Our laboratories spin samples in 500 mL conical centrifuge bottles, which cannot stand on their own.
We need an open rack that holds four of them on the bench, in cold storage and on the way to and from the centrifuge. It never goes into the rotor.

1. Bottle: body 95 ±0.5 mm across, straight from 61 to 106 mm above the tip. Below that is a cone of 76 degrees included angle with a 5 mm tip radius. The cap is 51 mm across, with its lower edge 126 mm above the tip.
2. Footprint: no more than 235 x 235 mm.
3. Loading: a bottle drops in from above with at least 1 mm of room on each side. It lifts out with one hand, with nothing to release.
4. Uprightness: carried, no bottle leans more than 5 degrees. On the bench, none may fall over.
5. Caps: the lower edge stays at least 20 mm above the rack, for gloved fingers.
6. View: the liquid level shows from the side. With the rack held up, the lowest 8 mm of each tip is in clear view, for checking the pellet.
7. Load: four bottles, each with 500 mL at up to 1.1 g/mL, plus 60 g of bottle and cap. Held by its top edge, the rack takes 75 N on its base with less than 1 mm of lasting bend.
8. Empty mass: 350 g at most.
9. Environment: freezers down to -80 °C when loaded, from -196 °C up to steam at 121 °C when empty, and wiping with water, 70% ethanol and dilute bleach.
10. Handling: no sharp ends or edges that could cut a glove.
11. Volume and cost: 2,000 a year. This is a low-priced product, so cost matters more than looks.

The designer's answer:

## What the bottles ask of the rack

A full bottle has a mass of 500 × 1.1 + 60 = 610 g and weighs 6 N. Four weigh 24 N, and the rack adds about 3 N, so two hands lift 27 N. The proof load of 75 N is about three times the contents.

Each bottle needs two supports: one under the cone to carry it, and one around the straight body to stop it leaning. The body guide has to stay between 61 and 106 mm above the tip, and well below the cap.

## Four in a square, in an open cage

| Choice | Option | Outcome |
|---|---|---|
| Arrangement | Four in a row | About 415 mm long at a 103 mm pitch; breaks the footprint limit |
| | Two by two | 210 x 210 mm; chosen |
| Structure | Moulded plastic | The mould is hard to pay back at 2,000 a year |
| | Bare stainless wire | Needs no coat, but the wire costs more |
| | Coated low-carbon steel wire | Cheap, open to view, needs only jigs; chosen |
| Cone support | One pair of wires per cell | The cone can slide along them |
| | Two crossed pairs | Locates the cone both ways; chosen |

Two square frames, 210 mm outside at the bottom and 210.5 mm at the top, are joined by four posts. Two crossed dividers split the top frame into four cells. From the top frame's inner face to a divider's face is 101.25 − 1.75 = 99.5 mm. With 0.12 mm of coat on each wire, the largest body has (99.3 − 95.5) / 2 = 1.9 mm on each side.

The frames measure 80 mm over both. With the bottles seated, the top frame's centre line is 89.2 mm above their tips. On a bench it is 78 mm above them. Both heights meet the straight body. The upper divider stands 5.6 mm above the frame, so the bare rack is 85.6 mm high.

## A grid that fits a cone

Under each cell the lower pair of wires has a 34 mm pitch. The upper pair lies 2.8 mm higher, where the cone is wider, so its pitch is 34 + 2 × 2.8 × tan 38° = 38.4 mm. The cone then bears on all four wires.

This wide opening lets the tip hang 11 mm below the bottom frame, in clear view when the rack is held up. A lower pair of about 16 mm pitch would seat the cone without its tip passing the frame, but the frame and grid would then hide the pellet.

The price is paid on the bench. The tips land first and the bottles ride up 11 mm, so the bench carries them and the grid only limits how far the tips slide. Feet would cure this, but they add pieces and welds to a low-priced rack. I leave them out for now; the laboratories must say whether the lean given in the check will do.

## Choosing the wire: the hand on the top rail

The rack is meant to be carried by the two top rails that have posts. Each hand holds the middle of one, and its posts pull down on either side. At proof load each post pulls 75 / 4 = 18.75 N, at 62 mm from the middle. Someone may also hold the two rails without posts, where the pull comes in at the corners, 103 mm from the middle. A 3.5 mm wire has a section modulus of 4.21 mm³, and a 4 mm wire 6.28 mm³.

- **3.5 mm wire throughout:** 18.75 × 62 / 4.21 = 276 MPa on the post rails, against a yield of about 300 MPa for drawn low-carbon wire. The other two rails would see up to 18.75 × 103 / 4.21 = 459 MPa, less what the dividers share, and would likely yield.
- **4 mm wire in the top frame alone:** 18.75 × 62 / 6.28 = 185 MPa on the post rails, and up to 18.75 × 103 / 6.28 = 307 MPa on the others, less the dividers' share. In normal carrying the post rails see 6.75 × 62 / 6.28 = 67 MPa. It adds 19 g; chosen.
- **3 mm wire:** 18.75 × 62 / 2.65 = 439 MPa, so it would yield.
- **4 mm wire throughout:** about 0.4 kg, over the mass limit.
- **Posts close to the corners, at 97 mm:** 18.75 × 97 / 6.28 = 290 MPa, so even the 4 mm post rails would come close to yield.

The posts therefore stand 62 mm from the middle of their sides, about 41 mm in from the corner. There they fit between the lower grid wires' ends at 34.6 and 68.6 mm.

If the lower grid wires carried the whole proof load alone, each would take 9.4 N at two points, 51.6 mm from its ends' supports. That gives 9.4 × 51.6 / 4.21 = 115 MPa.

## Wires that cross without stacking up at the frame

Every welded lap sinks 0.7 mm, so two joined 3.5 mm wires have centre lines 2.8 mm apart. The lower wires run straight from one post side to the other. The upper wires cross over them and must come down 2.8 mm to reach the frame.

Their ends are bent down 5 degrees. The knee is at 71.2 mm, just outside the outer lower wire, whose face is at 70.4 mm. Bending beforehand avoids forcing the ends down in the welding jig.

The dividers repeat the scheme on the top frame's thicker wire. One uses the lower wire's blank, and the other the upper wire's blank with a single crossing.

## Pieces, materials and processes

All wire is cold-heading steel C10C, 4 mm in the top frame and 3.5 mm elsewhere. The rack has no bought components.

| Piece | Count | Process | What it asks of the shape |
|---|---|---|---|
| Frame | 2, the top one in 4 mm wire | Four bends on a programmed wire bender, upset butt weld, dressed | One bend radius; seam on a straight, clear of other welds; 2.8 mm extra for the upset |
| Lower wire | 4 | Straightened, cut, resistance welded, ends dressed | 0.6 mm extra at each end for dressing |
| Upper wire | 4 | As above, with both ends bent down | Both bends in one plane |
| Lower divider | 1 | Lower wire's blank | End seats to suit the 4 mm frame |
| Upper divider | 1 | Upper wire's blank | The same end seats; one crossing seat |
| Post | 4 | Straightened, cut square to 73.9 mm, T-welded | Equal lengths keep the decks parallel |
| Coat | – | Phosphate, then 0.12 mm of black epoxy powder, cured | Applied after all welding |

At this volume the welding jigs are the only dedicated tools.

## Building it from two decks

1. Bend both frames and weld them shut.
2. Weld the four lower wires to the bottom frame, then the four upper wires to the frame and at all 16 crossings.
3. Weld the posts to the bottom frame.
4. Separately, weld the lower and then the upper divider to the top frame.
5. Weld the top deck to the posts.
6. Dress the welds and wire ends, true the cage, then phosphate, coat and cure it.

## Check against the brief

| Need | Verdict |
|---|---|
| 1. Fits the bottle | Met: the grid pitches follow the 76 degree cone, and the top frame meets the straight body both seated and on the bench |
| 2. Footprint 235 mm | Met: 210.7 mm coated |
| 3. Room of 1 mm a side, free lift | Met: 1.9 mm for the largest body; only the bottle's 6 N to lift |
| 4. Lean when carried, 5 degrees | Met: the smallest body has 3.5 mm of play toward a corner, over an arm of at least 56 mm, so 3.6 degrees |
| 4. No fall on the bench | Met: cell and grid hold every bottle in, but see below |
| 5. Caps 20 mm clear | Met: 29 mm with the cones seated, 40 mm on the bench |
| 6. Level and tip in view | Met: open sides; about 11 mm of tip below the frame |
| 7. Proof load, set under 1 mm | Not shown: the post rails see 185 MPa, but the two rails without posts see up to 307 MPa, less the dividers' share, which leaves little or no margin to yield. A divider's weld at the middle of each rail, or the frame's seam 17 mm away on one side, may also soften it. That share and the yield at the welds must be worked out before release; if they leave no margin, the top frame needs stronger wire. The proof load must then be tried on both pairs of rails |
| 8. Mass 350 g | Met: (3.21 m × 9.62 mm² + 0.82 m × 12.57 mm²) × 7.85 g/cm³ = 323 g, about 329 g coated |
| 9. Environment | To be tested: low-carbon steel is brittle near -80 °C and more so at -196 °C, so the wire must become austenitic stainless unless the welds survive knocks at both, loaded at -80 °C; the coat needs repeated cycles of steam, bleach, ethanol and -196 °C |
| 10. No sharp ends | Met: wire ends are flush with the frame, sloped, rounded to 0.5 mm and coated |
| 11. Volume and low price | Volume suits the processes; not costed, so wire, welding and coating must be priced before release |

Weak spots that stay open, and that the laboratories have yet to be asked about:

- **Lean on the bench:** about 2 degrees with the tip centred. If the tip slides 8.8 mm, the lean reaches (8.8 + 2.5) / 73, or about 9 degrees along a wire and 12 toward a corner. Neighbouring bottles can then touch.
- **Side loads:** there are no diagonals, so a sideways push bends the posts and their welds. The push they can take must be worked out; if it is too small, the sides need diagonals.
- **Rust:** it starts wherever the coat is chipped. Either chipped racks are withdrawn, or the wire must be stainless.
- **Overturning:** only weight keeps the bottles in.

design.py (build123d, millimetres) builds the pieces and their assembly, and ends with product, the parts list, where each made piece names the folder of its shop programs. Its other words: bodies: what moves as one, the first standing still; joins: how the copies of a body hold; joints: a tree, each at 0 in the pose drawn; holds_by: the pair that keeps a setting, or hand, or load; loose: taken away before the rest moves; stops: copies that meet at the end of a range; order: each copy with the way it comes from, and how far; show: about six seconds of the product at work; stands: false if it is held, hung or bolted down; comes_out: pulls right out; prop: only held or worked on; in_place: wound, tied or threaded where it sits; carries: the load of its use; yearly: how many are made in a year; spec: the ratings, loads, sizes and flows of such a product.

FILE: design.py
"""Welded, epoxy-coated wire rack for four 500 mL conical centrifuge bottles.


Set down, it stands on that frame, and the bottles ride up 11 mm in their cells with their tips on the bench. There they lean
2 degrees with the tip centred; if the tip slides, the grid stops the cone at 9 degrees along a wire and 12 toward a corner."""
from math import cos, radians, sin, tan

from build123d import *


# Rack
WIDTH = 210  # over the bottom frame
HEIGHT = 80  # over both frames
WIRE = 3.5
TOP_WIRE = 4  # the top frame, whose rails are the handles; on the same centre line as the bottom frame
BEND_R = 5.5  # centre line, all bends
SEAM = 17  # the frame's butt weld, from the middle of the rear side
POST_PITCH = 124
LOWER_PAIR = 34  # pitch of the two lower wires under a bottle
UPPER_ANGLE = 5  # the ends turn down onto the frame; bent beforehand instead of in the welding jig
END_SLOPE = 45  # the cross wires' ends, dressed after welding
END_R = 0.5
SET_DOWN = 0.7  # at each lap, crossing and post end: a fifth of the wire
FLASH = 0.8  # beside a post's end
FLASH_H = 3
UPSET = 2.8  # wire that the frame's butt weld uses up
TRIM = 0.6  # dressed off each end of a cross wire
PHOSPHATE_UM = 3  # under the epoxy
COAT_UM = 120  # epoxy powder

# Bottle, its sample and its plug-seal cap: props, sold apart from the rack
BOTTLE_D = 95
BOTTLE_H = 144
BOTTLE_WALL = 1.3
CONE_ANGLE = 76
TIP_R = 5
HEEL_R = 8
SHOULDER_Z = 117
SHOULDER_R = 15
NECK_Z = 125
NECK_D = 47  # over the thread
NECK_BORE = 42.5
NECK_PITCH = 4
PARTING_H = 0.1  # the blow mould's seam, down both sides
PARTING_ARC = 0.5
PARTING_ANGLE = 15
LEVEL = 106  # 450 mL
CAP_D = 51
CAP_H = 22
CAP_TOP = 4  # leaves 2 under the groove and the dish
CAP_EDGE_R = 1.2
RIBS = 96
RIB_H = 0.2
RIB_ROOT = 0.02  # inside the skirt
GROOVE_D = 39.5
GROOVE_W = 2
GROOVE_DEPTH = 2
GROOVE_EDGE_R = 0.8
DISH_D = 36
DISH_DEPTH = 2
PLUG_H = 5
PLUG_WALL = 1.2
PLUG_LEAD = 0.6
PLUG_SQUEEZE = 0.4  # on the diameter, at the crest of the sealing bead
CAP_TURNS = 3
LIFT = 110  # takes a tip clear of the dividers

HALF = (WIDTH - WIRE) / 2  # from the middle to a frame's centre line
CELL = HALF / 2  # from the middle to a bottle's axis
CELLS = [(CELL, -CELL), (-CELL, -CELL), (CELL, CELL), (-CELL, CELL)]
RISE = HEIGHT - (WIRE + TOP_WIRE) / 2  # between the frames' centre lines
LAYER = WIRE - SET_DOWN  # between the centre lines of two welded 3.5 mm wires
POST_END = WIRE / 2 - SET_DOWN  # from the bottom frame's centre line
POST_TOP = RISE - TOP_WIRE / 2 + SET_DOWN  # likewise
TAPER = radians(CONE_ANGLE / 2)
UPPER_PAIR = LOWER_PAIR + 2 * LAYER * tan(TAPER)  # wider, so that the cone bears on all four wires
LOWER_XS = [x + s * LOWER_PAIR / 2 for x in (-CELL, CELL) for s in (-1, 1)]
UPPER_YS = [y + s * UPPER_PAIR / 2 for y in (-CELL, CELL) for s in (-1, 1)]
APEX = TIP_R / sin(TAPER) - TIP_R  # the cone's point, beyond its round tip
BOTTOM_Z = (LOWER_PAIR * cos(TAPER) - WIRE) / 2 / sin(TAPER) - APEX - LAYER
TOP_Z = BOTTOM_Z + RISE
DIVIDER_Z = TOP_Z + (TOP_WIRE - WIRE) / 2  # the thicker frame lifts the dividers
TIP_DROP = BOTTOM_Z - WIRE / 2  # of a seated bottle, below the bottom frame

# Centre lines, from the middle of the frame that the wire is welded on
REACH = WIDTH / 2  # cross wires end flush with the frame's outside
FALL = tan(radians(UPPER_ANGLE))
KNEE = HALF - LAYER / FALL
LOWER_LINE = [(REACH, 0, LAYER), (-REACH, 0, LAYER)]
UPPER_LINE = [(x, 0, 2 * LAYER - (abs(x) - KNEE) * FALL) for x in (REACH, KNEE, -KNEE, -REACH)]


def round_wire(*corners, close=False, d=WIRE):
    """Wire through these corners of its centre line."""
    with BuildPart() as wire:
        with BuildLine() as path:
            if len(corners) > 2:
                FilletPolyline(*corners, radius=BEND_R, close=close)
            else:
                Line(*corners)
        with BuildSketch(path.wire() ^ 0):
            Circle(d / 2)
        sweep(path=path.wire())
    return wire.part


def make_frame(d=WIRE):
    """Square loop, closed by a dressed butt weld."""
    return round_wire((-HALF, -HALF, 0), (HALF, -HALF, 0), (HALF, HALF, 0), (-HALF, HALF, 0), close=True, d=d)


def cross_wire(line, crossings=(), rail=WIRE):
    """Wire along X over its frame's centre line, with a seat where each weld sinks it, and its ends dressed to a slope."""
    with BuildPart() as wire:
        add(round_wire(*line))
        for end, side in ((line[0], 1), (line[-1], -1)):
            split(bisect_by=Plane(end, z_dir=Vector(0, 0, 1).rotate(Axis.Y, side * END_SLOPE)), keep=Keep.BOTTOM)
        fillet(wire.faces().filter_by(GeomType.PLANE).edges(), END_R)
        for x, z, d in [*[(s * HALF, (WIRE - rail) / 2, rail) for s in (-1, 1)], *[(x, LAYER, WIRE) for x in crossings]]:
            with Locations((x, 0, z)):
                Cylinder(d / 2, 2 * WIRE, rotation=(90, 0, 0), mode=Mode.SUBTRACT)
    return wire.part


def make_lower_wire():
    """Straight; four in the base grid."""
    return cross_wire(LOWER_LINE)


def make_lower_divider():
    """A lower wire's blank, welded on the thicker top frame."""
    return cross_wire(LOWER_LINE, rail=TOP_WIRE)


def make_upper_wire():
    """Level across the four lower wires, then down onto the frame."""
    return cross_wire(UPPER_LINE, LOWER_XS)


def make_upper_divider():
    """Bent like an upper wire, and welded over one wire only."""
    return cross_wire(UPPER_LINE, [0], TOP_WIRE)  # the dividers' crossing is like the grid's


def make_post():
    """T-welded at each end: the frame sinks into it, and the upset metal blends along the rail."""
    with BuildPart() as post:
        with BuildSketch(Plane.XY.offset(POST_END)):
            Ellipse(WIRE / 2 + FLASH, WIRE / 2)
        with BuildSketch(Plane.XY.offset(POST_END + FLASH_H)):
            Circle(WIRE / 2)
        loft()
        mirror(about=Plane.XY.offset((POST_END + POST_TOP) / 2))
        with Locations((0, 0, (POST_END + POST_TOP) / 2)):
            Cylinder(WIRE / 2, POST_TOP - POST_END - 2 * FLASH_H)
        for z, d in ((0, WIRE), (RISE, TOP_WIRE)):
            with Locations((0, 0, z)):
                Cylinder(d / 2, 2 * WIRE, rotation=(0, 90, 0), mode=Mode.SUBTRACT)
    return post.part


def bottle_section(wall, neck):
    """Half section of the bottle, so far inside its skin; the tip is at the origin."""
    r = BOTTLE_D / 2 - wall
    heel = (r * cos(TAPER) + wall) / sin(TAPER) - APEX
    with BuildSketch(Plane.XZ) as section:
        with BuildLine():
            tip = CenterArc((0, TIP_R), TIP_R - wall, -90, 90 - CONE_ANGLE / 2)
            side = FilletPolyline(tip @ 1, (r, heel), (r, SHOULDER_Z - wall), (neck / 2, NECK_Z - wall),
                                  radius=[HEEL_R - wall, SHOULDER_R - wall])
            Polyline(side @ 1, (neck / 2, BOTTLE_H), (0, BOTTLE_H), tip @ 0)
        make_face()
    return section.sketch


def make_bottle():
    with BuildPart() as bottle:
        for side in (0, 180):
            revolve(Rot(Z=PARTING_ANGLE + side) * bottle_section(-PARTING_H, NECK_D), revolution_arc=PARTING_ARC)
        split(bisect_by=Plane.XY.offset(TIP_R))
        revolve(bottle_section(0, NECK_D))
        revolve(bottle_section(BOTTLE_WALL, NECK_BORE), mode=Mode.SUBTRACT)
    return bottle.part


def make_sample():
    with BuildPart() as sample:
        revolve(bottle_section(BOTTLE_WALL, NECK_BORE))
        split(bisect_by=Plane.XY.offset(LEVEL), keep=Keep.BOTTOM)
    return sample.part


def make_cap():
    """Ribbed skirt, grooved and dished top, and ring plug with its sealing bead; the origin is on the face that lands on the neck's rim."""
    r, hem, plug = CAP_D / 2 - RIB_H, CAP_TOP - CAP_H, NECK_BORE / 2
    with BuildPart() as cap:
        with BuildSketch(Plane.XZ) as section:
            with BuildLine():
                dish = TangentArc((0, CAP_TOP - DISH_DEPTH), (DISH_D / 2, CAP_TOP), tangent=(1, 0))
                Polyline(dish @ 1, (r, CAP_TOP), (r, hem), (NECK_D / 2, hem), (NECK_D / 2, 0), (plug, 0),
                         (plug, 2 * PLUG_LEAD - PLUG_H), (plug + PLUG_SQUEEZE / 2, PLUG_LEAD - PLUG_H), (plug - PLUG_LEAD, -PLUG_H),
                         (plug - PLUG_WALL, -PLUG_H), (plug - PLUG_WALL, 0), (0, 0), dish @ 0)
            make_face()
            with Locations((GROOVE_D / 2, CAP_TOP)):
                SlotOverall(2 * GROOVE_DEPTH, GROOVE_W, rotation=90, mode=Mode.SUBTRACT)
            *_, lip, edge = section.vertices().group_by(Axis.Y)[-1].sort_by(Axis.X)
            fillet(lip, GROOVE_EDGE_R)
            fillet(edge, CAP_EDGE_R)
        revolve()
        with BuildSketch(Plane.XY.offset(hem + CAP_EDGE_R)):
            with BuildLine():
                Polyline([Vector(r + (RIB_H if k % 2 else -RIB_ROOT), 0).rotate(Axis.Z, 180 * k / RIBS) for k in range(2 * RIBS)], close=True)
            make_face()
            Circle(NECK_D / 2, mode=Mode.SUBTRACT)
        extrude(amount=CAP_H - 2.5 * CAP_EDGE_R)
    return cap.part


if __name__ == "__main__":
    frame, post, lower, upper = make_frame(), make_post(), Rot(Z=90) * make_lower_wire(), make_upper_wire()
    bottle, sample, cap = make_bottle(), make_sample(), make_cap()
    assembly = Compound(children=[
        Pos(0, 0, BOTTOM_Z) * frame,  # Frame-1
        Pos(0, 0, TOP_Z) * make_frame(TOP_WIRE),  # Top frame-1
        *[Pos(x, 0, BOTTOM_Z) * lower for x in LOWER_XS],  # Lower wire
        *[Pos(0, y, BOTTOM_Z) * upper for y in UPPER_YS],  # Upper wire
        Pos(0, 0, DIVIDER_Z) * Rot(Z=90) * make_lower_divider(),  # Lower divider-1
        Pos(0, 0, DIVIDER_Z) * make_upper_divider(),  # Upper divider-1
        *[Pos(s * POST_PITCH / 2, y, BOTTOM_Z) * post for y in (-HALF, HALF) for s in (-1, 1)],  # Post
        *[Pos(x, y, 0) * bottle for x, y in CELLS],  # Bottle
        *[Pos(x, y, 0) * sample for x, y in CELLS],  # Sample
        *[Pos(x, y, BOTTLE_H) * cap for x, y in CELLS],  # Cap
    ])

FOUR = range(1, 5)
UP = [0, 0, 1]
GRID = [f"{layer} wire-{i}" for layer in ("Lower", "Upper") for i in FOUR]
# Bright cold-drawn low-carbon wire (C1010), phosphated, under cured epoxy powder
STEEL = {"material": "cold-heading steel C10C", "finish": "#0c1f27 paint"}
SUNK = {**STEEL, "set": True}  # takes its last shape between the electrodes
RACK_N, BOTTLE_N = 3.2, 5.0  # weights of the empty rack and of a capped bottle with its sample
LOADED_N = RACK_N + len(CELLS) * BOTTLE_N
PROOF_N = 75  # on the base grid, three times its load
UNSCREWED = 360 * CAP_TURNS
PLUG_DRAG = 600  # N mm: the bead presses on the neck with 200 N in all
PLUG_OUT = 360 * (PLUG_H - PLUG_LEAD) / NECK_PITCH
ON_CAP = {"grip": "Cap-1", "at": [CELL, -CELL - CAP_D / 2, BOTTLE_H + CAP_TOP - CAP_H / 2]}
product = {
    "name": "Wire rack for four 500 mL conical bottles",
    "yearly": 2000,
    "pieces": {
        "Frame": {"folder": "frame", **STEEL},
        "Top frame": {"folder": "top_frame", **STEEL},
        "Lower wire": {"folder": "lower_wire", **SUNK},
        "Upper wire": {"folder": "upper_wire", **SUNK},
        "Lower divider": {"folder": "lower_divider", **SUNK},
        "Upper divider": {"folder": "upper_divider", **SUNK},
        "Post": {"folder": "post", **SUNK},
        "Bottle": {"bought": "conical centrifuge bottle 500 mL", "prop": True, "material": "PP medical", "finish": "clear", "grams": 47,
                   "threads": [{"male": True, "d": NECK_D, "pitch": NECK_PITCH, "from": [0, 0, BOTTLE_H], "to": [0, 0, BOTTLE_H - CAP_TURNS * NECK_PITCH]}]},
        "Sample": {"bought": "aqueous sample 450 mL", "prop": True, "material": "water", "finish": "#e0382c plastic", "grams": 450},
        "Cap": {"bought": "plug-seal cap of a 500 mL centrifuge bottle", "prop": True, "material": "HDPE", "finish": "#2f62bd plastic", "grams": 12,
                "threads": [{"male": False, "d": NECK_D, "pitch": NECK_PITCH, "from": [0, 0, -CAP_TURNS * NECK_PITCH], "to": [0, 0, 0]}]},
    },
    "bodies": {"rack": [], **{f"bottle {i}": [f"Bottle-{i}", f"Sample-{i}"] for i in FOUR}, **{f"cap {i}": [f"Cap-{i}"] for i in FOUR}},
    "joins": [  # resistance welds: cross-wire welds at the laps and crossings, T-welds at the posts
        *[[wire, "Frame-1", "weld"] for wire in GRID],
        *[[f"Upper wire-{i}", f"Lower wire-{k}", "weld"] for i in FOUR for k in FOUR],
        ["Lower divider-1", "Top frame-1", "weld"], ["Upper divider-1", "Top frame-1", "weld"], ["Upper divider-1", "Lower divider-1", "weld"],
        *[[f"Post-{i}", rail, "weld"] for i in FOUR for rail in ("Frame-1", "Top frame-1")],
    ],
    "joints": [  # a bottle also turns freely and leans in its cell; only its lift is a joint
        *[{"name": f"lift {i}", "type": "slide", "on": "rack", "moves": f"bottle {i}", "at": [x, y, 0], "axis": UP,
           "range": [0, LIFT], "loose": True} for i, (x, y) in zip(FOUR, CELLS)],
        *[{"name": f"unscrew {i}", "type": "screw", "on": f"bottle {i}", "moves": f"cap {i}", "at": [x, y, BOTTLE_H], "axis": UP,
           "pitch": NECK_PITCH, "range": [0, UNSCREWED], "comes_out": True, "holds_by": [f"Cap-{i}", f"Bottle-{i}"]}
          for i, (x, y) in zip(FOUR, CELLS)],
    ],
    "stops": [  # the grid stops a bottle when the rack is carried; on a bench, the bench does so at TIP_DROP
        *[{"joint": f"lift {i}", "at": 0, "between": [f"Bottle-{i}", f"Upper wire-{i}"]} for i in FOUR],
        *[{"joint": f"unscrew {i}", "at": 0, "between": [f"Cap-{i}", f"Bottle-{i}"]} for i in FOUR],
    ],
    "order": [
        {"put": ["Frame-1"]},
        {"put": GRID[:4], "from": UP, "travel": 20},
        {"put": GRID[4:], "from": UP, "travel": 20},
        {"put": [f"Post-{i}" for i in FOUR], "from": UP, "travel": 20},
        {"group": "top deck", "steps": [
            {"put": ["Top frame-1"]},
            {"put": ["Lower divider-1"], "from": UP, "travel": 20},
            {"put": ["Upper divider-1"], "from": UP, "travel": 20}]},
        {"put": ["@top deck"], "from": UP, "travel": 20},
        # The rack is coated here; the user loads it
        {"put": [f"Bottle-{i}" for i in FOUR], "from": UP, "travel": LIFT},
        {"put": [f"Sample-{i}" for i in FOUR], "in_place": "poured"},
        # The caps are screwed on
        {"put": [f"Cap-{i}" for i in FOUR], "from": UP, "travel": 30},
    ],
    "show": [
        {"move": {"lift 1": LIFT}, "seconds": 1.2},
        {"move": {"lift 1": 0, "lift 3": LIFT}, "seconds": 1.2},
        {"move": {"lift 3": 0}, "seconds": 1.2},
        {"move": {"unscrew 1": UNSCREWED}, "seconds": 1.3},
        {"move": {"unscrew 1": 0}, "seconds": 1.3},
    ],
    "stands": True,
    "carries": [  # a bottle with 500 mL at 1.1 g/mL, on the four wires under each cell
        {"on": [f"Lower wire-{i}", f"Lower wire-{i + 1}", f"Upper wire-{k}", f"Upper wire-{k + 1}"], "newtons": 6}
        for i in (1, 3) for k in (1, 3)],
    "spec": {
        "size": [2 * HALF + TOP_WIRE, 2 * HALF + TOP_WIRE, None],
        "loads": [{"on": wire, "newtons": PROOF_N / len(GRID), "way": [0, 0, -1]} for wire in GRID],
        "mates": [],  # 500 mL conical bottles have their makers' own sizes: body 95, cone 76 degrees
        "wetted": ["Bottle-1", "Cap-1"],  # by the sample; the coated rack meets only spills and cleaning
        "meets": ["water", "ethanol", "bleach", "autoclave"],
        "range_c": [-196, 121],
        "acts": [  # with the rack on a bench, where a bottle's tip lands TIP_DROP before its cone would meet the grid
            {"act": "tube into hole", "joint": "lift 1", "from": LIFT, "to": TIP_DROP, **ON_CAP, "hold": "Frame-1", "by": [],
             "curve": [[LIFT, -BOTTLE_N], [TIP_DROP, -BOTTLE_N]], "source": "worked"},
            {"act": "screw cap open", "joint": "unscrew 1", "from": 0, "to": UNSCREWED, **ON_CAP, "hold": "Bottle-1", "by": [["Cap-1", "Bottle-1"]],
             "curve": [[0, 0], [5, 1000], [40, PLUG_DRAG], [PLUG_OUT, PLUG_DRAG], [PLUG_OUT + 40, 20], [UNSCREWED, 20]], "source": "usual values"},
            {"act": "screw cap close", "joint": "unscrew 1", "from": UNSCREWED, "to": 0, **ON_CAP, "hold": "Bottle-1", "by": [["Cap-1", "Bottle-1"]],
             "curve": [[UNSCREWED, 20], [PLUG_OUT + 40, 20], [PLUG_OUT, PLUG_DRAG], [30, PLUG_DRAG], [0, 2000]], "source": "usual values"},
            {"act": "tube from hole", "joint": "lift 1", "from": TIP_DROP, "to": LIFT, **ON_CAP, "hold": "Frame-1", "by": [],
             "curve": [[TIP_DROP, BOTTLE_N], [LIFT, BOTTLE_N]], "source": "worked"},
            # The rack rises alone until its grid meets the cones; both hands share the force, one on each post rail
            {"act": "lift", "mate": "bench", "from": 0, "to": 100, "grip": "Top frame-1", "at": [0, -HALF, TOP_Z], "by": [], "source": "worked",
             "curve": [[0, RACK_N], [TIP_DROP, RACK_N], [TIP_DROP + 0.5, LOADED_N], [100, LOADED_N]]},
        ],
    },
}
